**Thread go/no-go inspection gantry**

**Who needs it and why**
- Makers of castings and mouldings with small tapped holes. Their inspectors turn plug gauges by hand, which is slow, and each hand feels differently.
- We need a floor-standing automatic gantry that screws go and no-go gauges into the holes and judges each thread by torque and depth.

**The work**
- Die-cast housing, 144 × 186 × 106 mm over its lugs: eight M4 holes opening upward.
- Moulding, 48 × 28 × 35 mm: one upward M4 insert. Mouldings arrive in sixes.
- Both kinds are on the machine together.
- A fixture with its work weighs up to 10 kg.
- Holes are countersunk to 4 mm and lie within 0.3 mm of the drawing.

**Performance**
- Both gauges in every hole, at 5 s a hole or less, averaged over a full load.
- Torque limit adjustable from 0.015 to 2.5 N m.
- Thread depth reported within 0.2 mm.

**Interfaces**
- M4-6H plug gauges with plain 4 mm shanks; larger threads later, with shanks up to 8 mm.
- One 220 V, 50 Hz, 10 A socket. No compressed air.

**Place and use**
- Dry, indoor shop floor; two people must be able to roll the machine to a new place, where it then stands firm.
- Within 1.4 × 1.4 m of floor and 1.6 m high; at most 200 kg.
- Work is loaded by hand between 0.8 and 1.1 m above the floor.
- The setter teaches hole positions while standing close to the work.

**Safety**
- The emergency stop cuts power to every motor that moves the work or the gauges, and nothing may drop.

**Business**
- 150 machines a year.
- A mid-priced product: cost matters, but not at the expense of a trusted verdict.

---

**Keeping both gauges busy**

I start with the time. A go gauge takes ten turns, 7 mm in M4. At 240 rpm that is 2.5 s in, and at 1,200 rpm 0.5 s out. Approach, preload and lift take 1.0 s and the hop to the next hole about 0.2 s, so a go test costs 4.2 s. A good thread refuses the no-go gauge within two turns, so that test costs about 1.8 s. One head doing both needs 6.0 s a hole before it has changed gauges, and the limit is 5 s. I need two heads working at once.

Two heads on one face of a gantry would need only 290 mm of travel along the machine. But each head is 98 mm wide, they would share rails, and each would block the other. I put one on each face of a fixed bridge. The go head is in front and the no-go head behind, and neither can reach the other.

A moving bridge would give both heads the same position along the machine, and it would weigh about 32 kg. At 5 m/s² that is 160 N, more than the drive I want to use. So the bridge stands still and two fixtures slide under it independently. While one fixture is under the go gauge the other is under the no-go gauge, and then they swap.

The price is stroke. The spindles sit 230 mm either side of the bridge's middle and a pallet is 290 mm long. For both gauges to reach all of it, a slide must travel 2 × (230 + 145) = 750 mm. Across the machine the pallets reach 232 mm from the middle. I allow 600 mm of travel. With a 74 mm carriage, two 12 mm buffers and 1 mm of overrun at each end, that puts the columns 700 mm apart.

**Belts, rails and what they stand on**

A 10 mm lead screw would have to turn at 3,000 rpm for 500 mm/s, where a stepper has little torque left. A toothed belt on a 24-tooth, 3 mm pulley moves 72 mm a turn and needs 417 rpm. The 2 N m stepper gives 2π × 2 / 0.072 = 175 N at its holding torque, and I count on 60 % of that, 105 N. A loaded slide is 10 kg plus about 3 kg of carriage and pallet. At 5 m/s² it needs 65 N plus friction. An X carriage with its head is about 7 kg, or 35 N.

The vertical slide is about 3 kg. It needs 3 × (9.8 + 5) = 44 N, and its 1.2 N m motor gives 63 N by the same rule. Without power it would fall, so that motor has a spring-applied brake of 2 N m. The weight asks for 29 N × 11.5 mm = 0.34 N m.

Each fixture slide runs on two 15 mm miniature rails with two blocks a rail, low enough to lie under a flat cover. The modules stand on two steel bars of 30 × 40 mm and, at the front, an aluminium bar stiffened by the control nose. With two loaded slides over it, 130 N each, a steel bar spanning 624 mm sags 0.03 mm. At half the height it would sag eight times as much, more than the whole depth tolerance.

The bridge carries little force. Two heads accelerating together push it with 70 N, and the 30 × 200 mm hollow columns sway about 0.01 mm.

**Letting the thread lead the gauge**

If the head were rigid, any mismatch between feed and pitch would load the thread and spoil the torque reading. So the gauge sits in a quill that floats 8 mm upward against a spring. The spring has a rate of about 0.5 N/mm and is fitted 8 mm short, so it pushes with 4 N, rising to 8 N. The head goes 3 mm past touch and then follows at 0.7 mm a turn, and the thread sets the true depth. An inductive sensor watches a sleeve on the quill. If the gauge turns without entering, the sleeve rises, and the controller has 5 mm, seven turns, in which to stop.

The quill has 0.12 mm of play over 39 mm of guide, so the gauge's tip moves 0.31 mm each way. Pressed in by 3 mm, the quill has 42 mm of guide and the tip moves 0.28 mm. For a hole that is 0.3 mm out, the gauge's thin neck bends the rest. With 0.06 mm it would move only half as far. With 0.16 mm it could lean 0.23 mm before it touches, land 0.53 mm off and miss the countersink, which catches 0.5 mm.

For the drive I take a 400 W servo, coupled directly. A gearbox would reach 2.5 N m easily, but its friction would hide 0.015 N m. The spindle's ball bearings have shields without contact seals for the same reason. The servo is rated at 1.27 N m and peaks at 3.8, so 2.5 N m is available only briefly, which suits a thread test. An ER16 collet takes the 4 mm shanks and the later ones.

**Holding the work**

The housing sits in four acetal corner nests and each moulding in its own pocket. In one corner a sprung ball pushes the work with about 6 N against the two sides opposite. Otherwise the nests' clearance, 0.2 mm each way for the housing and 0.15 mm for a moulding, would add to the error of the holes. Without air, the lids are closed by hand. A quarter-turn latch draws an acrylic lid down onto silicone foam. On the housing that is 124 × 16 mm at 40 kPa, 79 N. The fixtures are dowelled to the pallets so that they fit one way only.

**What 150 a year allows**

The long pieces are 6063 extrusions, sawn and then machined: base sides, nose, columns, beam, module bodies and the covers of the horizontal axes. Milling a slide's body from 120 × 20 mm bar would turn 72 % of it into chips, and the year takes 296 m of that section. The rails lie on milled seats against milled shoulders. The other covers, the brackets and the tray are laser-cut sheet, bent where needed, because press tools wouldn't pay. Carriages and the heads' plates, shelves and bearing blocks are milled from 6061. The stand is welded square tube with castors and levelling feet.

Rails, motors, drives, bearings, coupling, controller, screen and keypad are bought.

**Leads, assembly and service**

Each head has six leads, 25.5 mm side by side, in a drag chain 30 mm wide inside. The chains lie on the beam and bend at 50 mm, eight times the thickest lead.

The stand is welded first, and the base is joined, set on it, bolted down from below and wired. The slide modules go on, and then the bridge, assembled and wired on the bench, is lowered onto four pins and bolted. Heads, screen and keypad follow. The deck covers slide in from the rear last, so they also come out with every axis in place. An X motor leaves through a hatch under the beam, and a key through the column tightens its belt. The Y and Z modules must come off for that job, which I accept.

**Against the brief**

- Time: to be tested. Fourteen holes and three long moves come to 62 s, 4.4 s a hole.
- 10 kg a fixture: met, 65 N plus friction against 105 N.
- Torque: to be tested. The servo's peak and the 6 N m coupling allow the top end, for short tests. The controller limits the M4 gauge to 1 N m, which already puts 230 MPa into its 2.8 mm neck. The 0.015 N m end and the collet's grip are to be tested.
- Depth within 0.2 mm: to be tested. The sensor repeats within 0.05 mm, the steel bars sag 0.03 mm, and the slide modules bend further between the bars.
- Holes 0.3 mm out: to be tested. The gauge's 3 mm tip catches 0.5 mm in a 4 mm countersink. It lands up to 0.47 mm off: 0.3 mm for the hole, and 0.17 mm that the quill can lean while it rests on its cross pin. That leaves 0.03 mm for the axes and the teaching. Once the quill is pressed in, the tip moves only 0.28 mm, so the thread must bend the gauge by up to 0.05 mm, which takes about 3 N. A full motor step is 0.36 mm, so the drives run in sixteenths of it, 0.02 mm. A taught hole may itself be 0.3 mm out, so the setter teaches on a measured piece, and the controller takes off its errors. The torque reading must be tested with the gauge leaning as far as it can.
- Gauge shanks: met, 4 mm now and 8 mm with another collet.
- Floor and height: met without a guard, 1.17 × 1.19 m over screen, feet and castor pedals, and 1.44 m high. The guard must keep within 1.4 × 1.4 m and 1.6 m too.
- Mass: estimated at 160 to 175 kg without a guard. With one it could reach the full 200 kg, so it is to be weighed complete.
- Standing: met, four screw feet at least 1.01 m apart. Two loaded slides braking together push with 130 N less than 1 m up, so they tip it with at most 130 N m. Its weight holds it with 160 × 9.8 × 0.5 = 780 N m.
- Moving: to be tested. Four castors carry 100 kg each. If the machine only rested on its stand, it could slide on a rough floor and fall on someone, so four M8 screws through the stand's bearers hold it by its rubber feet.
- Loading height: met, 0.88 m for the housing and 0.95 m for the mouldings.
- Supply: not shown. The estimated 1,500 W is 6.8 A at a power factor of 1, but below 0.68 it would pass the socket's 10 A. The current has to be worked out from the power factors of the supplies and servo drives. No air.
- Stop: a safety relay drops the contactor that feeds all eight drives, and sets both brakes. To be proved on each machine. If this one contactor welds shut, the drives keep their power, and its mirror contact only bars the next reset. The risk assessment must settle whether a second one goes in series.
- Teaching: not met. The keypad's lead lets the setter stand close to the work, but without an enabling switch that isn't safe. While it is parked, the front head stops at 215 mm to the right, past the outermost hole at 176 mm but short of the pallet's edge. Lifting it off frees the full travel.
- Cost: not costed, dies included.

Weak spots remain. No switch watches the lids, and a slide started with its lid open runs the lid into the bridge. No lead runs to the slides, so a light beam across the loading place, just above the shut lids, must hold both slides while an open lid breaks it. The lids are clear and let most of the light through, so the beam's place and a sensor that surely sees them have to be worked out and tried. There is no guard round the axes and no enabling switch on the keypad, so the risk assessment is still to be done. A hand can be trapped, so the axes need a guard of at most 25 kg, whose door stops them when it is opened. For teaching with the door open, the keypad needs that enabling switch and the axes a low speed. The guard's frame, its way round the screen, and how both switches join the stop circuit have to be worked out. The belt axes have no encoders, so a lost step shows only at the home sensor. A no-go gauge that misses its hole looks like one that was refused, so the controller must check every axis at its sensor after each load, before the verdicts count. The time above doesn't include that yet. Only wipers and covers keep dirt from the rails.

The model below doesn't have the light beam, the guard with its door switch or the enabling switch yet, and I won't release it until it has them all.

design.py (build123d, millimetres) builds the pieces and their assembly, and ends with product, the parts list, where each made piece names the folder of its shop programs. Part 1 of 5:

FILE: design.py
"""Thread go/no-go inspection gantry: two fixture slides under a fixed bridge with a gauging head on each face."""

import math
from collections import defaultdict, namedtuple

from build123d import *


# ---------------------------------------------------------------- sizes
# The origin lies on the floor under the middle of the bridge. The rear head is the front one turned half round.

# Stand
STAND_X, STAND_W, STAND_D = -35, 1110, 1050
STAND_LOW, TABLE, TABLE_T = 110, 670, 2
TUBE, TUBE_WALL, TUBE_R = 40, 2, 3
PAD_W, PAD_D, PAD_T, FOOT_PLATE_T = 100, 70, 8, 10
LEG_L = TABLE - TABLE_T - STAND_LOW - FOOT_PLATE_T
CASTOR_X, CASTOR_Y, CASTOR_HOLES = 396, 492, (74, 46)
WHEEL_D, WHEEL_W, TRAIL = 75, 28, 30
CASTOR_H, CASTOR_PLATE_T = STAND_LOW - PAD_T, 2.5

# Base
BASE_W, BASE_H, FOOT_H = 700, 115, 25
BASE_Z = TABLE + FOOT_H
BASE_FRONT, BASE_REAR = -495, 523
SIDE_W, WALL = 30, 3
LEDGE_W, LEDGE_T = 16, 6
LEDGE_X = BASE_W / 2 - SIDE_W - LEDGE_W / 2
TRAY_LEDGE_W = 30
TRAY_SCREW_X = BASE_W / 2 - SIDE_W - TRAY_LEDGE_W + 6
SLOT_OPEN, SLOT_LIP, SLOT_W, SLOT_DEPTH = 6.6, 2, 11, 8.6
SLOT_HEIGHTS, TOP_SLOT = (23, 103), 18
SIDE_PORTS = (27, 99)
FOOT_INSET, FOOT_Y = 48, (-430, 360)
DECK_Z, DECK_T, DECK_SCREW_Y = 809, 3, (450, 475, 500)
DECK_BLOCK_W, NUT_BAR = 15, (10, 6)
SOLE_W, SOLE_T, DECK_PLAY = 108, 4, 0.5  # the three deck covers slide out rearward between the Y modules' soles
DECK_END_PLAY = 1.5  # behind the nose; the covers' lengths and seats scatter by 1.1 at worst
DECK_FLANGE, DECK_FLANGE_SCREWS = 22, [(-70, 97), (70, 97)]
MEMBER_W, MEMBER_H, MEMBER_Y, MEMBER_SCREWS = 30, 20, (-480, -40, 400), 15
BED_BAR_H = 40  # two loaded slides bend a bed bar by 0.03
DECK_SEAT = DECK_Z - SOLE_T
MEMBER_Z = DECK_SEAT - MEMBER_H
TRAY_T, TRAY_SCREW_Y, TRAY_LIP, TRAY_LIP_SCREW = 2, (-400, 20, 470), 26, 17
TRAY_Z = BASE_Z + LEDGE_T
PANEL_T = 2
NOSE = [(0, 0), (0, BASE_H), (-20, BASE_H), (-60, 75), (-60, 39), (-43, 39), (-43, 0)]
NOSE_L = BASE_W - 2 * PANEL_T
NOSE_PORTS = [(-17, 109), (-7, 78), (-7, 33), (-54, 73), (-54, 45), (-37, 6)]
NOSE_SCREW_X = (-250, 0, 250)
SLOPE_MID, SLOPE = (-40, 95), 45
BUTTON_X, STOP_X, BUTTON_D, STOP_D, BUTTON_TAIL = (-150, -50, 50, 150), 287, 16, 22, -24
ROCKER_Y, ROCKER_CUT, DSUB_CUT, DSUB_SCREWS, SOCKET_Z = -452, (22, 30), (20, 11), 25, 60
DSUB_Y = {1: (-392, -336), -1: (-135,)}
ROCKER_RELIEF, ROCKER_R = 3, 1.6  # drilled corners under the bezel let the square body in
CABLE_WINDOW, CABLE_WINDOW_Z = (84, 26), 750
FAN_SCREWS, FAN_Z, INLET_X, INLET_CUT, INLET_SCREWS = 71.5, 50, 265, (30, 34), 40
FAN_T, BREAKER_AT, BREAKER_CUT, BREAKER_DEPTH = 25, (207, 64), (22, 44.5), 41
SIDE_EARTH, NOSE_EARTH = (-290, 27), (220, 78)

# Bridge
COLUMN_T, BRIDGE_D, BRIDGE_TOP = 30, 200, 1244
COLUMN_H = BRIDGE_TOP - BASE_Z
COLUMN_SLOTS = (-83, -17, 17, 83)
COLUMN_SEAT, COLUMN_RIB, COLUMN_EDGE = 12, 8, 4.5
COLUMN_CAP_SCREWS = [(23, -68), (23, 68)]
COLUMN_TIE_HOLES = [(50, 363), (-50, 297)]
LANDING_D, LANDING_Y, LANDING_Z, LANDING_DEPTH = 6, (-68, 68), 9, 9  # two pins in each base side carry and square the bridge
BEAM_DOWELS = [(-57.5, -45), (57.5, -45)]
BEAM_TOP, BEAM_LOW, BEAM_SEAT, BEAM_SKIN, BEAM_EAVE = 56, -49, 60, 4, 2.5  # heights from the middle of the X guides
BEAM_Z = BRIDGE_TOP - BEAM_TOP
BEAM_CORE_PORTS, BEAM_LIP_PORTS = [(50, 48), (50, -43)], [(93, 51.5)]
HATCH_X, HATCH, HATCH_COVER, HATCH_SCREWS = 275, (120, 86), (140, 96), (130, 60)  # an X motor comes out here
BEAM_CABLE_Z, BEAM_EARTH = -37, (222, 8)
X_COVER_H, X_COVER_T, X_COVER_SCREWS = 76, 8, (740, 38)
X_COVER_CHANNELS, X_COVER_WEB = ((-35, -24), (-14, 14), (24, 35)), 3.5
GROMMET_AT, GROMMET_HOLE = (-275, -25), 32  # passes each plug beside the other leads
CHAIN_W, CHAIN_H, CHAIN_R, CHAIN_PITCH, CHAIN_Y = 36, 18, 50, 26, -36
CHAIN_FIXED, CHAIN_START, CHAIN_RUNS = -244, 72, 648  # fixed end; moving end from the head's middle; both straight runs
CHAIN_SCREW, CHAIN_SCREW_PITCH, CHAIN_FLOOR = 8, 12, 2

# Belt axes, each in its own frame: x along the travel toward the motor, z out from the rail seats.
Guide = namedtuple("Guide", "rail_w rail_h block_w block_l height gap holes thread_depth offset")
MGN15C = Guide(15, 10, 32, 42, 16, 4, (20, 25), 4, 35.5)
MGN12H = Guide(12, 8, 27, 45.4, 13, 3, (20, 20), 3.5, 30)
Stage = namedtuple("Stage", "travel guide rail_l rail_holes rail_screws blocks carriage_l anchor motor idler sensor")
X_STAGE = Stage(600, MGN15C, 699, range(-320, 321, 40), range(-320, 321, 80), (-21.5, 21.5), 74, -7, 321, -334.5, -305)
Y_STAGE = Stage(750, MGN15C, 910, range(-440, 441, 40), range(-440, 441, 80), (-55, 55), 210, 0, 455, -439, -376)
Z_STAGE = Stage(100, MGN12H, 195, [25 * k - 87.5 for k in range(8)], (-87.5, -37.5, 37.5, 87.5), (0,), 70, 15, 154, -77, 68)
WEB, TROUGH_W, TROUGH_DEPTH, MOUNT_PITCH = 5, 30, 2, 39
BELT_W, BELT_T, BELT_PITCH, PULLEY_TEETH, PULLEY_D, FLANGE_D = 15, 1.3, 3, 24, 22.2, 25
PULLEY_LOW, PULLEY_H, SENSOR_L = -1.5, 18, 16
ANCHOR_TEETH, TOOTH_W, TOOTH_DEPTH = 5, 2, 1.25  # HTD 3M
STEPPER_W, STEPPER_HOLES, STEPPER_PILOT, STEPPER_SHAFT = 57, 47.14, 38.1, 8  # NEMA 23
STEPPER_L, Z_STEPPER_L, BRAKE_L = 76, 56, 29
CARRIAGE_TOP, TUNNEL_W, TUNNEL_TOP, BUFFER_Z = 27, 33, 22, 22
BUFFER_D, BUFFER_L = 12, 12  # on X it is met 1 past the travel and has 6 to give; 1 J and the motor's 175 N take 4
END_BLOCK, END_BLOCK_SCREWS, END_BLOCK_SUNK = (22, 15, 28), 10, 7.5
SEAT_STOCK, RAIL_SHOULDER = 0.4, 3  # each rail lies on a milled seat and against a milled shoulder
ANCHOR_L, ANCHOR_BACK, ANCHOR_SCREWS, CLAMP_SCREWS, CLAMP_Z, CLAMP_T, BELT_SQUEEZE = 16, -8, (-3.5, 6.5), (-4.5, 4.5), 18, 2, 0.2
CLAMP_Y = PULLEY_D / 2 + BELT_T - BELT_SQUEEZE
TENSIONER_SIZE, TENSIONER_T, TENSIONER_SCREWS = (24, 52), 6, 38
SLACKEN, TIGHTEN, Y_TIGHTEN = 6, 3, 6  # the idler slides in to let the belt over the flanges, and out to tension it
JACK_SCREWS, JACK_L, JACK_OUT = 20, 20, SLACKEN + 0.5  # two set screws in the tensioner push against pins in the web
PIN_D, PIN_COLLAR, PIN_PRESS, PIN_THREAD = 8, 10.5, 0.04, 10
BEARINGS = {"688": (8, 16, 5, 10.6), "6902": (15, 28, 7, 19.2)}  # bore, outside, width, inner ring
SEAT_PRESS = 0.01  # the idlers' outer rings sit in M7 seats, the spindle's inner rings on m5
SEAT_PLAY = 0.01  # the spindle's outer rings slide into H7
DOWEL_PRESS = 0.03
DOWEL_SLOT = (5, 4.02)  # takes the second dowel of each pair

# Y modules
Y_X, Y_W, Y_L, Y_TOP = 150, 120, 986, 31
Y_SEAT = DECK_Z + WEB
Y_WALL_TOP, Y_NECK_TOP, Y_SKIRT = 15, 20, 22
GLIDE_D, GLIDE_H, GLIDE_SUNK, GLIDE_PRESS, GLIDES = 10, 6, 5, 0.08, (150, 90)  # a pressed cover rides on these with its skirt 1 clear
Y_BODY_PORT, Y_COVER_PORT = (47, -0.8), (56.4, 26.5)
Y_WING, Y_WING_Z, Y_WING_SCREWS = (61, 70), (6, 33), (188, 131)
Y_WING_DOWELS = [(s * 85, s * Y_WING_SCREWS[1] / 2) for s in (-1, 1)]
Y_STOP, Y_OVERRUN, Y_NOTCH_R = 481.5, 1, 4.5  # the end blocks are met past the travel, and enter notches in the carriage
Y_POSE = (-193, 150)

# X carriages and Z modules
X_POSE = (-157, -182)  # each in its own head's frame
X_WING, X_WING_TOP = (39, 46), 56
Z_BACK = -(BEAM_SEAT + X_WING_TOP)
Z_MID, Z_POSE = 1241, (50, 30)
Z_W, Z_ENDS, Z_WALL_TOP, Z_CAP_T = 95, (-108, 185), 40, 8
Z_PORT = (42.5, -1.3)
Z_COVER_W, Z_COVER_T, Z_COVER_AT, Z_COVER_SCREWS = 76, 3, 48, 40
Z_WING, Z_WING_TOP, Z_WING_SCREWS = (39, 49), 54, (50, 88)
Z_STOP = 112
Z_SIDE_HOLES = [(-60, 15), (112, 15)]
CONNECTOR_SIZE, CONNECTOR_AT = (46, 13, 28), (19, 19)  # its middle, along the Z module and out from the rail seats
COVER_ROOM = 0.3  # at each flange of a bent cover that goes over or into another piece, for its coat and its bends
HOOD_D, HOOD_H, HOOD_HALF, SHEET_T = 89, 149, Z_W / 2 + COVER_ROOM, 1.5
HOOD_LAP, HOOD_SCREW_Z, SADDLE_HOLE = 10, -140, 4.8
HOOD_VENTS, HOOD_VENT, HOOD_VENT_Y = (-87, -102, -117, -132), (42, 6), 41
HOOD_GROMMET_Z, SMALL_GROMMET_HOLE = -128, 20
HOOD_TOP = Z_MID + Z_ENDS[1] + Z_CAP_T
BRACKET_TOP, BRACKET_T, BRACKET_SCREW_Y, BRACKET_SCREW_DROP = BRIDGE_TOP + 2 * CHAIN_R, 3, (-47, -38), 16
HOOD_INLET = (HOOD_HALF + SHEET_T, 70, BRACKET_TOP + 13 - HOOD_TOP)  # for the motor's and brake's leads
HOOD_SADDLE = (-HOOD_HALF - SHEET_T, 51, -61)  # carries the head's leads

# Gauging head: the origin is on the spindle's axis, at the servo's face.
SPINDLE_Y, HEAD_DROP = -230, 5
PLATE_Y, PLATE_T, PLATE_W = 45, 10, 62
SERVO_W, SERVO_L, SERVO_PILOT, SERVO_CIRCLE, SERVO_SHAFT, SERVO_FLANGE = 60, 96, 50, 70, 14, 7
SERVO_HOLES = SERVO_CIRCLE / math.sqrt(2)
SHELF_T = 10
SHELF_SCREWS, SHELF_DOWELS = 26, 50
PLATE_SCREWS = [(-26, -70), (26, -70)]
CLIP_BORE, CLIP_W, CLIP_T, CLIP_REACH = 3, 9.5, 0.8, 9  # two P-clips hold the advance sensor's lead along the head plate
LEAD_X, LEAD_Y = PLATE_SCREWS[0][0] - CLIP_REACH, PLATE_Y - CLIP_T - CLIP_BORE / 2
CLIP_SCREWS = [(LEAD_X - CLIP_REACH, 17), PLATE_SCREWS[0]]
COUPLING_D, COUPLING_Z, COUPLING_HUB, COUPLING_SCREW = 40, (-62, -14), 16, (13, 7)
BLOCK_Z, BLOCK_W, BLOCK_FLANGE, BLOCK_SCREWS, BLOCK_DOWELS = (-118, -76), 42, 12, (52, 26), 24
BLOCK_MID = sum(BLOCK_Z) / 2
BLOCK_LIP, BLOCK_LIP_D = 2, 25
SPINDLE_BEARING_Z = (BLOCK_Z[0], BLOCK_Z[1] - BLOCK_LIP - BEARINGS["6902"][2])
SPACER_Z = (SPINDLE_BEARING_Z[0] + BEARINGS["6902"][2], SPINDLE_BEARING_Z[1])
SPACER_MID = sum(SPACER_Z) / 2
SHAFT_TOP, SHAFT_END, SHAFT_NOSE = COUPLING_Z[0] + COUPLING_HUB, -148, 17
SHAFT_BORE, SHAFT_GUIDE_TOP, SHAFT_DRILL, SHAFT_BORE_TOP, SHAFT_RELIEF = 10, -98, 9.7, -78, 14.9
FLOAT, CROSS_PIN, CROSS_PIN_Z = 8, 3, -141
QUILL_PLAY = 0.12  # over 39 of guide the gauge's tip moves 0.31 each way, and 0.28 once pressed in by 3; at rest it leans 0.17, and the countersink catches 0.5
SLEEVE_D, SLEEVE_Z, COLLAR_D = 21, (-155, -128), 19
SPACER_BORE, SPACER_GROOVE = 22, 4.2
QUILL_TOP, QUILL_NECK, QUILL_THREAD, QUILL_MOUTH = -108, -157, -168, -183
QUILL_NECK_D, QUILL_FLATS, QUILL_FLAT_L, QUILL_ROOT = 18, 16, 7, 0.7
ER_THREAD, ER_PITCH, ER_MOUTH, ER_ANGLE, ER_DEPTH = 22, 1.5, 16, 8, 21.5  # ER16, DIN 6499
ER_THROAT = ER_MOUTH - 2 * ER_DEPTH * math.tan(math.radians(ER_ANGLE))
SPRING_D, SPRING_WIRE, SPRING_COILS, SPRING_FREE = 8, 0.7, 12, 38
DRILL_POINT = math.tan(math.radians(20)) / 2  # of a 140 degree drill, in diameters
SHAFT_BORE_TIP = SHAFT_BORE_TOP + DRILL_POINT * SPRING_D  # the spring seats in the drill's cone
GAUGE_TIP, GAUGE_D, GAUGE_PITCH = -229, 4, 0.7
ADVANCE_SCREW_Y, ADVANCE_EAR, ADVANCE_H = 26, 6, 14
HEAD_EARTH = (-14, PLATE_Y + PLATE_T / 2, HEAD_DROP + Z_STAGE.carriage_l / 2)

# Fixtures: the origin is the middle of the fixture plate's top.
PALLET_W, PALLET_L, PALLET_T, PALLET_INSET = 184, 290, 10, 10
BAR_W, BAR_T, BAR_PITCH = 20, 10, 180
FIXTURE_Z = Y_SEAT + Y_WING_Z[1] + BAR_T + 2 * PALLET_T
PALLET_SCREWS, PALLET_DOWELS = (168, 276), (40, 260)
JIG_T, LID_T = 10, 8
LID_ROOM = 0.5  # walls and posts end so far under their lid, whose sheet may come 0.4 over size
LID_SPACE = LID_T + LID_ROOM  # from a wall's top to the hinge flap or the latch
PRESSER_SIZE = (130, 16, 6)  # the latched lid squeezes it to 4: about 80 N on the housing
RING_D, RING_BORE, RING_T, RING_SQUEEZE = 20, 6, 4, 1.1  # about 6 N on each moulding
NEST_LEAD = 2  # the nests' rims are chamfered
HOUSING_PLAY, PART_PLAY = 0.4, 0.3  # a spring plunger in one corner pushes the work across it
PLUNGER_L, PLUNGER_BALL, PLUNGER_OUT, PLUNGER_Z = 9, 2.5, 0.5, 3  # the ball stands out so far with the work in place, and so high above the nest's floor
HOUSING_W, HOUSING_Y, HOUSING_LIFT, HOUSING_H, HOUSING_RAIL = 124, (-112, 58), 6, 86, (20, 84, 20)
HOUSING_HOLE_X, HOUSING_HOLE_Y = 52, (-100, -80, -60, -40)
CORNER, CORNER_H, CORNER_ARM, CORNER_SCREWS = 34, 14, 16, [(8, -9), (-9, 8)]
WALL_X, WALL_Y, WALL_L, WALL_H, WALL_SCREWS = 85, 82, 86, 96, 60
LEFT_LID_Y, LEFT_HINGES, PAD_Y = (21, 127), (-22, 22), 30
RISER_X, RISER_L, RISER_H, RISER_SCREWS = 60, 280, 50, (-128, 128)
RIGHT_Y, POST_X, POST_L, POST_H, POST_PITCH, POST_SCREWS = -12, -83, 50, 50, 95, 34
KEEP_X, KEEP_L, KEEP_SCREWS = 80, 96, 70
WALL_TOP, POST_TOP = WALL_H - LID_ROOM, POST_H - LID_ROOM
NEST_SIZE, NEST_PITCH, NEST_SCREWS, NEST_DEPTH, PART_SIZE = (58, 40, 20), (72, 80), 24, 8, (48, 28, 14)
FENCE_SIZE, FENCE_Y = (40, 12, 10), -132
HINGE_L, HINGE_T, HINGE_PIN, HINGE_SCREWS, HINGE_OPEN = 32, 2, 2.5, 18, 105
HINGE_DOWN, HINGE_IN = 16, 11
LATCH_SIZE, LATCH_NOTCH, SHOULDER = (12, 45, 19.4), (20, 27), (6, 20)
LATCH_FOOT, LATCH_TURN = 18, 90
LATCH_RAMP = (9.5, 3)  # run and rise under each tip, which draw the lid down
LATCH_PIN, LATCH_PIN_R, LATCH_GROOVE = 3, 6, (3.2, 3.5)  # a pin in a groove under the foot ends the turn both ways

# Screen and keypad
SCREEN_AT, SCREEN_TURN, SCREEN_LEAN = (-473, -274, 1139), 31, 10
CASE_W, CASE_H, CASE_D = 280, 205, 45
CASE_BACK_W = CASE_W - 2 * (SHEET_T + COVER_ROOM)
BEZEL, DISPLAY, SCREEN_CUT, VESA = (204, 146, 5), (154, 86), (192, 138), 75
CASE_SCREW_Y, CASE_SCREW_Z, CASE_GROMMET_X, CASE_GROMMET_Z = 85, -35, -24, -22
LUG_T, LUG_X, LUG_REACH, LUG_H = 4, 60, 46, 96
ARM_T, ARM_R, ARM_Z, ARM_FINGER, ARM_SCREW_Y = 6, 8, (1097, 1172), 19, (-83, -50)
ARM_BEHIND, ARM_BOLT_BEHIND, ARM_BOLT_Z = 108, 76, (1110, 1156)
KEYPAD_SIZE, KEYPAD_AT = (136, 76, 18), (347, -111, 1131)
KEY_D, KEY_PITCH, KEY_X = 10, (14, 14), 36
HOLDER_X, HOLDER_W, HOLDER_T, HOLDER_Z, HOLDER_SCREW_Z, TONGUE_IN = 365, 20, 3, (1093, 1125, 1160), (1099, 1108), 7.5
KEYPAD_SENSOR_Z, FLAG_W, FLAG_GAP = 1140, 16, 1
KEYPAD_SENSOR_Y = KEYPAD_AT[1] + SHEET_T + FLAG_GAP

# Electrics on the tray, each under a deck cover: length, width and height; the two fixing screws lie on the length
UNITS = {"Controller": (230, 110, 45), "Stepper drive": (118, 76, 34), "Servo drive": (170, 120, 45),
         "Motor supply": (235, 115, 50), "Logic supply": (190, 52, 37), "Earth bar": (90, 9, 12), "DIN rail": (150, 35, 7.5)}
BAY_X = 253
UNIT_PLACES = {"Controller": [(0, -305, 90)], "Servo drive": [(0, -122, 0), (0, 45, 180)], "Motor supply": [(0, 255, 90)],
               "Stepper drive": [(s * BAY_X, y, 90 * s) for y in (195, 70, 320) for s in (-1, 1)],
               "Logic supply": [(-BAY_X, -350, -90)], "Earth bar": [(240, 440, 0)], "DIN rail": [(BAY_X, -165, -90)]}
UNIT_EAR, UNIT_FOOT, PLUG_TOP = 4, 2, 22
BOARD_SIZE, BOARD_HOLES, BOARD_AT, STANDOFF_L = (90, 60, 1.6), (80, 50), (-257, -185), 10
EARTH_AT, PANEL_EARTH = (225, 470), (233, 22)

EDGE_BREAK = 0.3  # on the cut edges of panels and covers that are too large to tumble
PITCH = {3: 0.5, 4: 0.7, 5: 0.8, 6: 1, 8: 1.25, 12: 1.75}
CLEAR = {3: 3.4, 4: 4.5, 5: 5.5, 6: 6.6, 8: 9}
CLINCH = {3: (4.2, 6.3, 1.5), 4: (5.4, 7.9, 2)}  # self-clinching nuts: shank, body, height
COUNTERBORE = {3: 6, 4: 8, 5: 10, 6: 11, 8: 14}
CAP_HEAD, BUTTON_HEAD, SUNK_HEAD = {3: 5.5, 4: 7, 5: 8.5, 6: 10, 8: 13}, 1.9, 2.24  # the last two in diameters
UP, DOWN, RIGHT, LEFT, BACK, FRONT = (0, 0, 1), (0, 0, -1), (1, 0, 0), (-1, 0, 0), (0, 1, 0), (0, -1, 0)
CUT = Mode.SUBTRACT
STANDING = (Align.CENTER, Align.CENTER, Align.MIN)

# ---------------------------------------------------------------- features
# Holes and windows are also entered in a table, from which the machining programs take them.
Feature = namedtuple("Feature", "kind size at way depth more")
hole_table = []


def grid(dx, dy, x=0, y=0):
    """The four corners of a hole pattern."""
    return [(x + i * dx / 2, y + j * dy / 2) for i, j in ((-1, -1), (1, -1), (1, 1), (-1, 1))]


def pair(spacing, middle=0):
    return middle - spacing / 2, middle + spacing / 2


def level(points, z):
    return [(x, y, z) for x, y in points]


def patch(xs, ys, mode=Mode.ADD, r=0):
    """A rectangle of a sketch, between two x and two y."""
    with Locations((sum(xs) / 2, sum(ys) / 2)):
        w, h = abs(xs[1] - xs[0]), abs(ys[1] - ys[0])
        RectangleRounded(w, h, r, mode=mode) if r else Rectangle(w, h, mode=mode)


def block(xs, ys, zs, mode=Mode.ADD):
    with Locations((sum(xs) / 2, sum(ys) / 2, sum(zs) / 2)):
        Box(*(abs(b - a) for a, b in (xs, ys, zs)), mode=mode)


def rod(d, points, way, length, mode=Mode.ADD):
    with Locations(*[Plane(p, z_dir=way).location for p in points]):
        Cylinder(d / 2, length, align=STANDING, mode=mode)


def disc(d, z0, z1, mode=Mode.ADD):
    rod(d, [(0, 0, z0)], UP, z1 - z0, mode)


def turned(profile, mode=Mode.ADD):
    """Revolves an outline of (diameter, z) about z."""
    with BuildSketch(Plane.XZ) as outline:
        Polygon(*[(d / 2, z) for d, z in profile], align=None)
    revolve(outline.sketch, Axis.Z, mode=mode)


def folded(plane, points, t, width, r=None):
    """Sheet whose middle runs through the points, bent at an inside radius of r, or of one thickness."""
    with BuildSketch(plane) as section:
        with BuildLine():
            FilletPolyline(*points, radius=(r or t) + t / 2)
        trace(line_width=t)
    extrude(section.sketch, width, dir=plane.z_dir)


def noted(kind, size, points, way, depth, **more):
    hole_table.extend(Feature(kind, size, tuple(p), tuple(way), depth, more) for p in points)


def drilled(d, points, way, depth, kind="drill"):
    """A hole through a wall of that depth; kind: drill, ream, bore, flat for a flat-bottomed one, or seat for one bored to a shoulder."""
    rod(d, points, way, depth, CUT)
    noted(kind, d, points, way, depth)


def tapped(d, points, way, depth, blind=False, pitch=None):
    """A thread at its major diameter. A blind one is drilled three pitches further."""
    pitch = pitch or PITCH[d]
    rod(d, points, way, depth, CUT)
    if blind:
        rod(d - pitch, points, way, depth + 3 * pitch, CUT)
    noted("tap", d, points, way, depth, pitch=pitch, blind=blind)


def dowelled(d, points, way, depth):
    """A blind seat for a dowel that goes so deep: reamed 1 deeper, and drilled a little further."""
    rod(d, points, way, depth + 1, CUT)
    rod(round(d - 0.2, 1), points, way, depth + 1.6, CUT)
    noted("ream", d, points, way, depth, blind=True)


def clinched(d, points, way, t):
    """The seat of a self-clinching nut or standoff."""
    drilled(CLINCH[d][0], points, way, t, "ream")


def counterbored(d, points, way, depth, sunk):
    drilled(CLEAR[d], points, way, depth)
    drilled(COUNTERBORE[d], points, way, sunk, "flat")


def lead_in(d, mouth, points, way):
    """A 90 degree cone that opens a hole of d to its mouth."""
    with Locations(*[Plane(p, z_dir=way).location for p in points]):
        Cone(mouth / 2, d / 2, (mouth - d) / 2, align=STANDING, mode=CUT)
    noted("cone", mouth, points, way, (mouth - d) / 2)


def countersunk(d, points, way, depth):
    drilled(CLEAR[d], points, way, depth)
    lead_in(CLEAR[d], SUNK_HEAD * d, points, way)


def window(size, r, points, way, depth, along=RIGHT, kind="window"):
    """A milled opening, its first size along the given direction; kind: window, slot for a blind one that fits, or groove for one of the cutter's width."""
    with BuildSketch(*[Plane(p, x_dir=along, z_dir=way) for p in points]) as opening:
        SlotOverall(*size) if 2 * r >= size[1] else RectangleRounded(*size, r)
    extrude(opening.sketch, depth, dir=way, mode=CUT)
    noted(kind, size, points, way, depth, r=r, along=along)


def dowel_slot(first, second, way, depth):
    """The second dowel's slot points at the first: it keeps the piece from turning, and takes up the error of their distance."""
    window(DOWEL_SLOT, DOWEL_SLOT[1] / 2, [second], way, depth + 1, tuple((Vector(second) - Vector(first)).normalized()), "slot")


def dowel_seats(first, second, way, depth):
    """A blind hole and a slot for two dowels that go so deep."""
    dowelled(4, [first], way, depth)
    dowel_slot(first, second, way, depth)


def tee_slots(points, turn):
    """T-slots of a section; at a turn of 0 they open toward -x."""
    with Locations(*[Location(p, turn) for p in points]):
        patch((0, SLOT_LIP), pair(SLOT_OPEN), CUT)
        patch((SLOT_LIP, SLOT_DEPTH), pair(SLOT_W), CUT)


def spot(frame, point):
    return tuple(round(v, 4) for v in (frame * Pos(*point)).position)


def heading(frame, way):
    return tuple(round(v, 6) for v in (frame * Pos(*way)).position - frame.position)


# ---------------------------------------------------------------- stand
def stand_tube(length, vented):
    with BuildPart() as tube:
        with BuildSketch():
            RectangleRounded(TUBE, TUBE, TUBE_R)
            RectangleRounded(TUBE - 2 * TUBE_WALL, TUBE - 2 * TUBE_WALL, TUBE_R - TUBE_WALL, mode=CUT)
        extrude(amount=length / 2, both=True)
        if vented:
            drilled(3.5, [(0, -TUBE / 2, 0)], BACK, TUBE_WALL)  # lets the air out in welding
    return tube.part


def make_stand_leg():
    return stand_tube(LEG_L, False)


def make_stand_long_rail():
    return stand_tube(STAND_W - 2 * TUBE, True)


def make_stand_short_rail():
    return stand_tube(STAND_D - 2 * TUBE, True)


def make_stand_bearer():
    with BuildPart() as bearer:
        add(make_stand_short_rail())
        drilled(CLEAR[8], [(0, TUBE / 2, -y) for y in FOOT_Y], FRONT, TUBE_WALL)
        drilled(COUNTERBORE[8], [(0, -TUBE / 2, -y) for y in FOOT_Y], BACK, TUBE_WALL)  # the screws' heads and their key pass here
    return bearer.part


def make_stand_top():
    with BuildPart() as top:
        with BuildSketch():
            RectangleRounded(STAND_W, STAND_D, TUBE_R)
        extrude(amount=TABLE_T)
        drilled(CLEAR[8], [(x - STAND_X, y, TABLE_T) for x, y in FOOT_PLACES], DOWN, TABLE_T)
    return top.part


def make_foot_plate():
    with BuildPart() as plate:
        with BuildSketch():
            RectangleRounded(TUBE, TUBE, TUBE_R)
        extrude(amount=FOOT_PLATE_T)
        tapped(12, [(0, 0, FOOT_PLATE_T)], DOWN, FOOT_PLATE_T)
    return plate.part


def make_castor_pad():
    with BuildPart() as pad:
        with BuildSketch():
            RectangleRounded(PAD_W, PAD_D, 5)
        extrude(amount=PAD_T)
        tapped(6, level(grid(*CASTOR_HOLES), PAD_T), DOWN, PAD_T)
    return pad.part


# ---------------------------------------------------------------- base
def base_side(hand):
    """hand: 1 on the right, -1 on the left. The outer face is at x = 0."""
    ledge, ledge_x, inward = MEMBER_Z - BASE_Z, hand * (LEDGE_X - BASE_W / 2), (-hand, 0, 0)
    with BuildPart() as side:
        with BuildSketch(Plane.XZ.offset(-BASE_REAR)):
            patch((-SIDE_W, 0), (0, BASE_H), r=1)
            patch((WALL - SIDE_W, -WALL), (32, 94), CUT, 2)
            patch((WALL - SIDE_W, -14), (8, 22), CUT, 2)
            for top, width in ((LEDGE_T, TRAY_LEDGE_W), (ledge, LEDGE_W)):
                patch((-SIDE_W - width, 1 - SIDE_W), (top - LEDGE_T, top))
            tee_slots([(0, z) for z in SLOT_HEIGHTS], 180)
            tee_slots([(-TOP_SLOT, BASE_H)], -90)
            if hand < 0:
                mirror(about=Plane.YZ, mode=Mode.REPLACE)
        extrude(amount=BASE_REAR - BASE_FRONT, dir=FRONT)
        tapped(5, [(ledge_x, y, ledge) for m in MEMBER_Y for y in pair(MEMBER_SCREWS, m)], DOWN, LEDGE_T)
        tapped(5, [(ledge_x, y, ledge) for y in DECK_SCREW_Y], DOWN, LEDGE_T)
        tapped(4, [(hand * (TRAY_SCREW_X - BASE_W / 2), y, 0) for y in TRAY_SCREW_Y], UP, LEDGE_T)
        tapped(8, [(-hand * FOOT_INSET, y, 0) for y in FOOT_Y], UP, LEDGE_T)
        tapped(4, [(-hand * TOP_SLOT, BASE_REAR, z) for z in SIDE_PORTS], FRONT, 10, True)
        tapped(4, [(-hand * SIDE_W, *SIDE_EARTH)], (hand, 0, 0), 8, True)
        dowelled(LANDING_D - DOWEL_PRESS, [(0, y, LANDING_Z) for y in LANDING_Y], inward, LANDING_DEPTH)
        window(CABLE_WINDOW, 6, [(0, 0, CABLE_WINDOW_Z - BASE_Z)], inward, SIDE_W, BACK)
        window(DSUB_CUT, 4.5, [(0, y, SOCKET_Z) for y in DSUB_Y[hand]], inward, SIDE_W, BACK)
        tapped(3, [(0, y, SOCKET_Z) for m in DSUB_Y[hand] for y in pair(DSUB_SCREWS, m)], inward, WALL)  # D-sub 9
        if hand > 0:
            window(ROCKER_CUT, 4.5, [(0, ROCKER_Y, SOCKET_Z)], inward, SIDE_W, BACK)
            window(ROCKER_CUT, ROCKER_R, [(0, ROCKER_Y, SOCKET_Z)], inward, WALL, BACK)
            drilled(ROCKER_RELIEF, [(0, y, z) for y, z in grid(*(size - ROCKER_R for size in ROCKER_CUT), ROCKER_Y, SOCKET_Z)], inward, WALL)
    return side.part


def make_right_base_side():
    return base_side(1)


def make_left_base_side():
    return base_side(-1)


def slope_frame(x):
    """A place on the control slope, in the nose's coordinates."""
    return Pos(x, *SLOPE_MID) * Rot(SLOPE, 0, 0)


def make_base_nose():
    into = heading(slope_frame(0), DOWN)
    with BuildPart() as nose:
        with BuildSketch(Plane.YZ):
            outline = Polygon(*NOSE, align=None)
            offset(outline, -WALL, kind=Kind.INTERSECTION, mode=CUT)
            patch((-6, 0), (90, BASE_H))
            patch((-6, 0), (0, 38))
            patch((-6, 0), (38, 73), CUT)  # open back for the buttons' nuts and leads
            with Locations(*NOSE_PORTS):
                Circle(4.5)
        extrude(amount=NOSE_L / 2, both=True)
        for end in (-1, 1):
            tapped(3, [(end * NOSE_L / 2, y, z) for y, z in NOSE_PORTS], (-end, 0, 0), 8, True)
        tapped(5, [(x, 0, MEMBER_Z + MEMBER_H / 2 - BASE_Z) for x in NOSE_SCREW_X], FRONT, 6)
        tapped(4, [(x, 0, LEDGE_T + TRAY_LIP_SCREW) for x in NOSE_SCREW_X], FRONT, 6)
        tapped(4, [(NOSE_EARTH[0], 0, NOSE_EARTH[1])], FRONT, 12)
        drilled(BUTTON_D + 0.25, [spot(slope_frame(x), (0, 0, 0)) for x in BUTTON_X], into, WALL)
        drilled(STOP_D + 0.25, [spot(slope_frame(STOP_X), (0, 0, 0))], into, WALL)
    return nose.part


def make_nose_cap():
    with BuildPart() as cap:
        with BuildSketch() as outline:
            Polygon(*NOSE, align=None)
            fillet(outline.vertices(), 1)
        extrude(amount=PANEL_T)
        drilled(CLEAR[3], level(NOSE_PORTS, PANEL_T), DOWN, PANEL_T)
    return cap.part


Y_MOUNT_X = [x for middle in (-Y_X, Y_X) for x in pair(MOUNT_PITCH, middle)]


def member_bar():
    Box(BASE_W - 2 * SIDE_W - 1, MEMBER_W, MEMBER_H, align=STANDING)
    counterbored(5, level(grid(2 * LEDGE_X, MEMBER_SCREWS), MEMBER_H), DOWN, MEMBER_H, 6)
    tapped(4, [(x, 0, MEMBER_H) for x in Y_MOUNT_X], DOWN, 10, True)


def make_cross_member():  # the nose stiffens it
    with BuildPart() as member:
        member_bar()
        drilled(CLEAR[5], [(x, MEMBER_W / 2, MEMBER_H / 2) for x in NOSE_SCREW_X], FRONT, MEMBER_W)
    return member.part


def make_bed_bar():
    with BuildPart() as bar:
        member_bar()
        block(pair(2 * LEDGE_X - LEDGE_W - 2), pair(MEMBER_W), (MEMBER_H - BED_BAR_H, 0))
    return bar.part


DECK_SCREWS = [(x, y) for x in pair(2 * LEDGE_X) for y in DECK_SCREW_Y]
DECK_ENDS = (BASE_FRONT + DECK_END_PLAY, BASE_REAR + PANEL_T)


def make_deck_block():
    with BuildPart() as spacer:
        block(pair(DECK_BLOCK_W), pair(70, DECK_SCREW_Y[1]), (0, MEMBER_H))
        drilled(CLEAR[5], [(0, y, MEMBER_H) for y in DECK_SCREW_Y], DOWN, MEMBER_H)
    return spacer.part


def make_side_deck():
    with BuildPart() as deck:
        with BuildSketch():
            patch((Y_X + SOLE_W / 2 + DECK_PLAY, BASE_W / 2 - SIDE_W - DECK_PLAY), DECK_ENDS, r=1)
        extrude(amount=DECK_T)
        drilled(CLEAR[5], [(LEDGE_X, y, DECK_T) for y in DECK_SCREW_Y], DOWN, DECK_T)
    return deck.part


def make_middle_deck():
    t, half, (front, rear) = DECK_T, Y_X - SOLE_W / 2 - DECK_PLAY, DECK_ENDS
    with BuildPart() as deck:
        folded(Plane.YZ.offset(-half), [(front, t / 2), (rear + t / 2, t / 2), (rear + t / 2, t - DECK_FLANGE)], t, 2 * half)
        drilled(CLEAR[4], [(x, rear, BASE_Z + z - DECK_SEAT) for x, z in DECK_FLANGE_SCREWS], BACK, t)
    return deck.part


def make_y_sole():
    with BuildPart() as sole:
        with BuildSketch():
            patch(pair(SOLE_W), DECK_ENDS, r=1)
            patch(pair(64), pair(76, Y_STAGE.motor - 5), CUT, 3)  # the motor, the tensioner and the sensor hang through
            patch(pair(TENSIONER_SIZE[1] + 6), (Y_STAGE.idler - 18, Y_STAGE.sensor + 12), CUT, 3)
        extrude(amount=SOLE_T)
        drilled(CLEAR[4], [(x, y, SOLE_T) for x in pair(MOUNT_PITCH) for y in MEMBER_Y], DOWN, SOLE_T)
    return sole.part


FOOT_PLACES = [(x, y) for x in pair(BASE_W - 2 * FOOT_INSET) for y in FOOT_Y]


def unit_frames(name):
    return [Pos(x, y, TRAY_T) * Rot(0, 0, turn) for x, y, turn in UNIT_PLACES[name]]


def unit_screws(name, z=0):
    return [spot(frame, (x, 0, z)) for frame in unit_frames(name) for x in pair(UNITS[name][0] - 2 * UNIT_EAR)]


def make_tray():
    width = BASE_W - 2 * SIDE_W - 2
    with BuildPart() as tray:
        lip = BASE_FRONT + TRAY_T / 2
        folded(Plane.YZ.offset(-width / 2), [(lip, TRAY_LIP), (lip, TRAY_T / 2), (BASE_REAR - 1, TRAY_T / 2)], TRAY_T, width)
        with BuildSketch():  # air inlet
            with Locations((0, -450)), GridLocations(14, 0, 24, 1):
                SlotOverall(46, 6, rotation=90)
            with Locations((BOARD_AT[0], BOARD_AT[1] + 60)), GridLocations(10, 56, 3, 2):  # lets the buzzer be heard
                SlotOverall(46, 6, rotation=90)
        extrude(amount=TRAY_T, mode=CUT)
        drilled(CLEAR[4], [(x, y, TRAY_T) for x in pair(2 * TRAY_SCREW_X) for y in TRAY_SCREW_Y], DOWN, TRAY_T)
        drilled(CLEAR[4], [(x, BASE_FRONT, TRAY_LIP_SCREW) for x in NOSE_SCREW_X], BACK, TRAY_T)
        drilled(10, level(FOOT_PLACES, TRAY_T), DOWN, TRAY_T)
        clinched(4, [p for name in UNITS for p in unit_screws(name)], DOWN, TRAY_T)
        clinched(3, level(grid(*BOARD_HOLES, *BOARD_AT), TRAY_T), DOWN, TRAY_T)
        drilled(4, [(*EARTH_AT, TRAY_T)], DOWN, TRAY_T, "ream")
    return tray.part


REAR_SCREWS = [(x, z) for x in pair(BASE_W - 2 * TOP_SLOT) for z in SIDE_PORTS]


def make_rear_panel():
    seat = DECK_SEAT - BASE_Z
    with BuildPart() as panel:
        with BuildSketch():
            patch(pair(BASE_W), (0, BASE_H), r=2)
            patch(pair(BASE_W - 2 * SIDE_W), (seat, BASE_H), CUT)  # the deck covers rest here
            patch(pair(2 * Y_X - SOLE_W), (seat - DECK_T, BASE_H), CUT)
            for y in range(-32, 33, 8):  # fan grille
                with Locations((0, FAN_Z + y)):
                    SlotOverall(2 * round(math.sqrt(38 ** 2 - y ** 2)), 5, mode=CUT)
            patch(pair(INLET_CUT[0], INLET_X), pair(INLET_CUT[1], FAN_Z), CUT, 2)
            patch(*map(pair, BREAKER_CUT, BREAKER_AT), CUT)
        extrude(amount=PANEL_T)
        drilled(CLEAR[4], level(REAR_SCREWS + grid(FAN_SCREWS, FAN_SCREWS, 0, FAN_Z), PANEL_T), DOWN, PANEL_T)
        clinched(3, [(x, FAN_Z, PANEL_T) for x in pair(INLET_SCREWS, INLET_X)], DOWN, PANEL_T)  # IEC 60320 C14
        clinched(4, level(DECK_FLANGE_SCREWS, PANEL_T), DOWN, PANEL_T)
        drilled(4, [(*PANEL_EARTH, PANEL_T)], DOWN, PANEL_T, "ream")
    return panel.part


# ---------------------------------------------------------------- bridge
BEAM_PORTS = {d: [(s * y, z) for y, z in ports for s in (-1, 1)] for d, ports in ((5, BEAM_CORE_PORTS), (4, BEAM_LIP_PORTS))}  # by thread


def make_nut_bar():
    with BuildPart() as bar:
        block((-NUT_BAR[1], 0), pair(BRIDGE_D - 10), pair(NUT_BAR[0]))
        tapped(6, [(0, y, 0) for y in COLUMN_SLOTS], LEFT, NUT_BAR[1])
        tapped(4, [(0, 0, 0)], LEFT, NUT_BAR[1])  # a set screw keeps the bar in its place along the slot
    return bar.part


def column():
    """What the two columns share. The inner face is at x = 0."""
    beam, half = BEAM_Z - BASE_Z, BRIDGE_D / 2
    with BuildPart() as upright:
        with BuildSketch():
            patch((0, COLUMN_T), pair(BRIDGE_D), r=2)
            for ys in ((COLUMN_EDGE - half, -57), (-54, 54), (57, half - COLUMN_EDGE)):
                patch((WALL, COLUMN_T - WALL), ys, CUT, 1)
            for y in COLUMN_SLOTS:
                patch((0, COLUMN_SEAT), pair(16, y))
            for y, _ in BEAM_DOWELS:
                patch((0, COLUMN_SEAT - 2), pair(8, y))
            for y in ARM_SCREW_Y:  # ribs behind the outer wall take threads
                for s in (-1, 1):
                    patch((COLUMN_T - COLUMN_RIB, COLUMN_T), pair(12, s * y))
            with Locations(*COLUMN_CAP_SCREWS):
                Circle(4.5)
            tee_slots([(0, y) for y in COLUMN_SLOTS], 0)
            for y in pair(13):
                patch((COLUMN_T - 0.6, COLUMN_T), pair(2, y), CUT)
        extrude(amount=COLUMN_H)
        bolts = [(y, z) for y in COLUMN_SLOTS for z in SLOT_HEIGHTS]
        drilled(COUNTERBORE[6], [(COLUMN_T, y, z) for y, z in bolts], LEFT, COLUMN_RIB)
        lead_in(COUNTERBORE[6], COUNTERBORE[6] + 2 * EDGE_BREAK, [(COLUMN_T, y, z) for y, z in bolts], LEFT)
        drilled(6.4, [(0, y, z) for y, z in bolts], RIGHT, COLUMN_SEAT)
        for d, ports in BEAM_PORTS.items():
            drilled(CLEAR[d], [(COLUMN_T, y, beam + z) for y, z in ports], LEFT, COLUMN_T)
        tapped(4, [(COLUMN_T, y, z) for y, z in COLUMN_TIE_HOLES], LEFT, COLUMN_RIB)
        # a straight key reaches the X belt's two jack screws through these
        drilled(CLEAR[3], [(COLUMN_T, BEAM_SEAT - WEB - TENSIONER_T / 2, z) for z in pair(JACK_SCREWS, beam)], LEFT, COLUMN_T)
        dowel_seats(*[(0, y, beam + z) for y, z in BEAM_DOWELS], RIGHT, 6)
        for width, reach in ((LANDING_D + 0.05, LANDING_Z + LANDING_D / 2), (LANDING_D + 3, 5)):  # notches with wide mouths land on the base's pins
            window((reach + width, width), width / 2, [(0, y, (reach - width) / 2) for y in LANDING_Y], RIGHT, WALL, UP)
        window(CABLE_WINDOW, 6, [(0, 0, CABLE_WINDOW_Z - BASE_Z), (0, 0, beam + BEAM_CABLE_Z + 2)], RIGHT, COLUMN_SEAT + 0.5, BACK)
        tapped(3, level(COLUMN_CAP_SCREWS, COLUMN_H), DOWN, 8, True)
        for edge in (-1, 1):
            tapped(4, [((X_COVER_SCREWS[0] - BASE_W) / 2, edge * half, z) for z in pair(X_COVER_SCREWS[1], beam)], (0, -edge, 0), COLUMN_EDGE)
    return upright.part


ARM_SCREWS = [(y, z) for y in ARM_SCREW_Y for z in (ARM_Z[0] + ARM_FINGER / 2, ARM_Z[1] - ARM_FINGER / 2)]


def make_left_column():
    with BuildPart() as left:
        add(column())
        tapped(5, [(COLUMN_T, -y, z - BASE_Z) for y, z in ARM_SCREWS], LEFT, COLUMN_RIB)
    return left.part


def make_right_column():
    with BuildPart() as right:
        add(column())
        tapped(3, [(HOLDER_X - BASE_W / 2, -BRIDGE_D / 2, z - BASE_Z) for z in HOLDER_SCREW_Z], BACK, COLUMN_EDGE)
        tapped(8, [(HOLDER_X - BASE_W / 2, -BRIDGE_D / 2, KEYPAD_SENSOR_Z - BASE_Z)], BACK, COLUMN_EDGE, pitch=1)
        drilled(5, [(HOLDER_X - BASE_W / 2, -BRIDGE_D / 2, KEYPAD_SENSOR_Z - BASE_Z)], BACK, 46)  # the sensor's lead passes the web
    return right.part


def make_column_cap():
    with BuildPart() as cap:
        with BuildSketch():
            patch((0, COLUMN_T), pair(BRIDGE_D), r=2)
        extrude(amount=PANEL_T)
        drilled(CLEAR[3], level(COLUMN_CAP_SCREWS, PANEL_T), DOWN, PANEL_T)
    return cap.part


def rail_screws(stage):
    return [(x, y) for y in pair(2 * stage.guide.offset) for x in stage.rail_screws]


def rail_seat(stage):
    """The inner and outer edge of a rail; the shoulder stands at the outer."""
    return pair(stage.guide.rail_w, stage.guide.offset)


def jack_pins(stage):
    return [(stage.idler + TENSIONER_SIZE[0] / 2 + JACK_OUT + 2, y) for y in pair(JACK_SCREWS)]


def end_blocks(stage):
    """They stand in line with the rails, against their shoulders: two at each end of Y, and one at the top of Z"""
    y = rail_seat(stage)[1] - END_BLOCK[1] / 2
    return grid(2 * Y_STOP, 2 * y) if stage is Y_STAGE else [(Z_STOP, y)]


def end_block_screws(stage):
    return [(x, y) for middle, y in end_blocks(stage) for x in pair(END_BLOCK_SCREWS, middle)]


def stage_seats(stage, frame=Location()):
    """What a belt axis needs in its web: rail threads, motor seat, tensioner slots and sensor thread"""
    down, along = heading(frame, DOWN), heading(frame, RIGHT)
    tighten = Y_TIGHTEN if stage is Y_STAGE else TIGHTEN

    def on(points):
        return [spot(frame, p) for p in level(points, 0)]

    tapped(3, on(rail_screws(stage)), down, WEB)
    drilled(STEPPER_PILOT + 0.1, on([(stage.motor, 0)]), down, WEB, "bore")
    drilled(CLEAR[4], on(grid(STEPPER_HOLES, STEPPER_HOLES, stage.motor)), down, WEB)
    for width, ys in ((PIN_COLLAR + 0.5, [0]), (CLEAR[4], pair(TENSIONER_SCREWS))):
        window((width + SLACKEN + tighten, width), width / 2, on([(stage.idler + (SLACKEN - tighten) / 2, y) for y in ys]), down, WEB, along)
    drilled(4 - DOWEL_PRESS, [spot(frame, p) for p in level(jack_pins(stage), -TROUGH_DEPTH)], down, WEB - TROUGH_DEPTH, "ream")
    tapped(8, on([(stage.sensor, 0)]), down, WEB, pitch=1)


X_FRAME = Plane((0, -BEAM_SEAT, 0), x_dir=RIGHT, z_dir=FRONT).location
HALF_TURNS = (Location(), Rot(0, 0, 180))
CHAIN_FIXED_SCREWS = [(CHAIN_FIXED + CHAIN_SCREW, y) for y in pair(CHAIN_SCREW_PITCH, CHAIN_Y)]


def make_beam():
    half, low, top = BRIDGE_D / 2, BEAM_LOW, BEAM_TOP
    with BuildPart() as beam:
        with BuildSketch(Plane.YZ):
            patch(pair(BRIDGE_D), (low, top), r=6)
            patch(pair(2 * (BEAM_SEAT - WEB)), (low + BEAM_SKIN, top - BEAM_SKIN), CUT)
            with Locations(*BEAM_PORTS[5]):
                RectangleRounded(11, 11, 2)
            for s in (-1, 1):
                patch((s * BEAM_SEAT, s * (half - 12)), (low, top - BEAM_EAVE), CUT)
                patch((s * BEAM_SEAT, s * half), (low, X_WING[1] + 1), CUT)
                patch((s * (BEAM_SEAT - TROUGH_DEPTH), s * BEAM_SEAT), pair(TROUGH_W), CUT)
                for zs in ((low, -rail_seat(X_STAGE)[1]), (rail_seat(X_STAGE)[1], top)):
                    patch((s * BEAM_SEAT, s * (BEAM_SEAT + RAIL_SHOULDER)), zs)
        extrude(amount=BASE_W / 2, both=True)
        for turn in HALF_TURNS:
            stage_seats(X_STAGE, turn * X_FRAME)
            for d, ports in BEAM_PORTS.items():
                tapped(d, [spot(turn, (BASE_W / 2, y, z)) for y, z in ports], heading(turn, LEFT), 12, True)
            dowelled(4 - DOWEL_PRESS, [spot(turn, (BASE_W / 2, y, z)) for y, z in BEAM_DOWELS], heading(turn, LEFT), 11)
            tapped(3, [spot(turn, p) for p in level(CHAIN_FIXED_SCREWS, top)], DOWN, BEAM_SKIN)
            drilled(GROMMET_HOLE, [spot(turn, (*GROMMET_AT, top))], DOWN, BEAM_SKIN, "bore")
            window(HATCH, 6, [spot(turn, (HATCH_X, 0, low))], UP, BEAM_SKIN)
            tapped(3, [spot(turn, p) for p in level(grid(*HATCH_SCREWS, HATCH_X), low)], UP, BEAM_SKIN)
        tapped(4, [(*BEAM_EARTH, top)], DOWN, BEAM_SKIN)
    return beam.part


def make_hatch_cover():
    with BuildPart() as cover:
        with BuildSketch():
            RectangleRounded(*HATCH_COVER, 4)
        extrude(amount=PANEL_T)
        drilled(CLEAR[3], level(grid(*HATCH_SCREWS), PANEL_T), DOWN, PANEL_T)
    return cover.part

def make_x_cover():
    with BuildPart() as cover:
        with BuildSketch(Plane.YZ) as section:
            patch(pair(X_COVER_H), (0, X_COVER_T))
            fillet(section.vertices().group_by(Axis.Y)[-1], 3)
            for ys in X_COVER_CHANNELS:
                patch(ys, (0, X_COVER_T - X_COVER_WEB), CUT)
            for y in range(-12, 13, 6):
                patch(pair(1.5, y), (X_COVER_T - 0.6, X_COVER_T), CUT)
        extrude(amount=BASE_W / 2 + COLUMN_T, both=True)
        countersunk(4, level(grid(*X_COVER_SCREWS), X_COVER_T), DOWN, X_COVER_T)
    return cover.part


# ---------------------------------------------------------------- pieces that all six belt axes share
def make_tensioner():
    with BuildPart() as tensioner:
        block(*map(pair, TENSIONER_SIZE), (-TENSIONER_T, 0))
        drilled(PIN_D, [(0, 0, 0)], DOWN, TENSIONER_T, "ream")
        lead_in(PIN_D, PIN_D + 0.8, [(0, 0, 0)], DOWN)
        tapped(4, [(0, y, 0) for y in pair(TENSIONER_SCREWS)], DOWN, TENSIONER_T)
        drilled(CLEAR[3], [(-TENSIONER_SIZE[0] / 2, y, -TENSIONER_T / 2) for y in pair(JACK_SCREWS)], RIGHT, TENSIONER_SIZE[0] - 9)
        tapped(3, [(TENSIONER_SIZE[0] / 2, y, -TENSIONER_T / 2) for y in pair(JACK_SCREWS)], LEFT, 9)
    return tensioner.part


PIN_SEAT = (PULLEY_LOW + 1, PULLEY_LOW + PULLEY_H - 1)
PIN_TOP = PIN_SEAT[1] - 0.5  # short, so that the screw clamps both inner rings and their spacer


def make_idler_pin():
    foot, tight = -WEB - TENSIONER_T, PIN_D + PIN_PRESS
    with BuildPart() as pin:
        turned([(0, foot), (tight - 1, foot), (tight, foot + 0.5), (tight, -WEB), (PIN_COLLAR, -WEB), (PIN_COLLAR, PIN_SEAT[0]),
                (PIN_D, PIN_SEAT[0]), (PIN_D, PIN_TOP - 0.4), (PIN_D - 0.8, PIN_TOP), (0, PIN_TOP)])
        tapped(5, [(0, 0, PIN_TOP)], DOWN, PIN_THREAD, True)
    return pin.part


def make_belt_anchor():
    with BuildPart() as anchor:
        block(pair(ANCHOR_L), (ANCHOR_BACK, PULLEY_D / 2), (1, TUNNEL_TOP))
        block(pair(ANCHOR_L), (0, CLAMP_Y), (BELT_W + 0.2, TUNNEL_TOP))  # the heel limits the squeeze
        teeth = [((k - (ANCHOR_TEETH - 1) / 2) * BELT_PITCH, CLAMP_Y, BELT_W / 2 - 1) for k in range(ANCHOR_TEETH)]
        window((BELT_W + 3.2, TOOTH_W), TOOTH_W / 2, teeth, FRONT, CLAMP_Y - PULLEY_D / 2 + TOOTH_DEPTH, UP, "groove")  # for the belt's teeth
        tapped(3, [(x, CLAMP_Y, CLAMP_Z) for x in CLAMP_SCREWS], FRONT, 8, True)
        tapped(4, [(0, y, TUNNEL_TOP) for y in ANCHOR_SCREWS], DOWN, 9, True)
    return anchor.part


def make_belt_clamp():
    with BuildPart() as clamp:
        with BuildSketch():
            patch(pair(ANCHOR_L), (1, TUNNEL_TOP - 0.3), r=1)
        extrude(amount=CLAMP_T)
        drilled(CLEAR[3], [(x, CLAMP_Z, CLAMP_T) for x in CLAMP_SCREWS], DOWN, CLAMP_T)
    return clamp.part


def make_end_block():  # takes a buffer's blow into the web
    with BuildPart() as stop:
        Box(*END_BLOCK, align=STANDING)
        counterbored(4, [(x, 0, END_BLOCK[2]) for x in pair(END_BLOCK_SCREWS)], DOWN, END_BLOCK[2], END_BLOCK_SUNK)
    return stop.part


def block_screws(stage):
    return [p for y in pair(2 * stage.guide.offset) for x in stage.blocks for p in grid(*stage.guide.holes, x, y)]


def block_screw(stage):
    """The length of the screws into the guide blocks, and how far their heads are sunk."""
    length = 10 if stage.guide is MGN15C else 16
    return length, CARRIAGE_TOP - stage.guide.height - length + stage.guide.thread_depth - 0.5


def buffer_seats(stage):
    """Y has two buffers at each end and Z one. On X the buffers stand on the columns."""
    x, ys = stage.carriage_l / 2, [stage.guide.offset]
    if stage is Y_STAGE:
        x, ys = Y_STOP - END_BLOCK[0] / 2 - Y_OVERRUN - BUFFER_L - stage.travel / 2, pair(2 * stage.guide.offset)
    return [((end * x, y, BUFFER_Z), end) for end in (-1, 1) for y in ys if stage is not X_STAGE]


def carriage_seats(stage):
    """The belt tunnel, and the holes for guide blocks, belt anchor and buffers"""
    block(pair(stage.carriage_l), pair(TUNNEL_W), (0, TUNNEL_TOP), CUT)
    rod(9, level(block_screws(stage), CARRIAGE_TOP), UP, X_WING_TOP, CUT)  # room for the key beside the wings
    drilled(CLEAR[3], level(block_screws(stage), stage.guide.height), UP, CARRIAGE_TOP - stage.guide.height)
    drilled(COUNTERBORE[3], level(block_screws(stage), CARRIAGE_TOP), DOWN, block_screw(stage)[1], "flat")
    countersunk(4, [(stage.anchor, y, CARRIAGE_TOP) for y in ANCHOR_SCREWS], DOWN, CARRIAGE_TOP - TUNNEL_TOP)
    for point, end in buffer_seats(stage):
        tapped(4, [point], (-end, 0, 0), 10, True)


def make_x_carriage():
    length = pair(X_STAGE.carriage_l)
    with BuildPart() as carriage:
        block(length, pair(104), (MGN15C.height, CARRIAGE_TOP))
        for s in (-1, 1):
            block(length, [s * y for y in X_WING], (CARRIAGE_TOP, X_WING_TOP))
        carriage_seats(X_STAGE)
        tapped(4, level(grid(MOUNT_PITCH, sum(X_WING)), X_WING_TOP), DOWN, 13, True)
        dowelled(4 - DOWEL_PRESS, [(0, y, X_WING_TOP) for y in pair(sum(X_WING))], DOWN, 7)
    return carriage.part


# ---------------------------------------------------------------- Y modules
def make_y_body():
    half = Y_W / 2
    with BuildPart() as body:
        with BuildSketch(Plane.YZ):
            patch(pair(Y_W), (-WEB, 0))
            patch(pair(TROUGH_W), (-TROUGH_DEPTH, 0), CUT)
            for s in (-1, 1):
                patch((s * rail_seat(Y_STAGE)[1], s * 51), (0, RAIL_SHOULDER))
                patch((s * (half - WALL), s * half), (0, Y_WALL_TOP))
                patch((s * (half - 0.8), s * half), (7, 9), CUT)
        extrude(amount=Y_L / 2, both=True)
        stage_seats(Y_STAGE)
        tapped(4, level(end_block_screws(Y_STAGE), 0), DOWN, WEB)
        drilled(CLEAR[4], [(x, y, 0) for x in MEMBER_Y for y in pair(MOUNT_PITCH)], DOWN, WEB)
        for end in (-1, 1):
            tapped(3, [(end * Y_L / 2, y, Y_BODY_PORT[1]) for y in pair(2 * Y_BODY_PORT[0])], (-end, 0, 0), 8, True)
    return body.part


def make_y_cover():
    with BuildPart() as cover:
        with BuildSketch(Plane.YZ) as section:
            patch(pair(Y_W), (Y_SKIRT, Y_TOP))
            fillet(section.vertices().group_by(Axis.Y)[-1], 2)
            patch(pair(106), (Y_SKIRT - 2, Y_TOP - 2), CUT, 1)
        extrude(amount=Y_L / 2, both=True)
        for end in (-1, 1):
            tapped(3, [(end * Y_L / 2, y, Y_COVER_PORT[1]) for y in pair(2 * Y_COVER_PORT[0])], (-end, 0, 0), 8, True)
    return cover.part


Y_END_SCREWS = [(s * y, z) for y, z in (Y_BODY_PORT, Y_COVER_PORT) for s in (-1, 1)]


def make_y_end_plate():
    with BuildPart() as plate:
        with BuildSketch():
            patch(pair(Y_W), (0.3 - WEB, Y_TOP), r=2)
        extrude(amount=PANEL_T)
        drilled(CLEAR[3], level(Y_END_SCREWS, PANEL_T), DOWN, PANEL_T)
    return plate.part
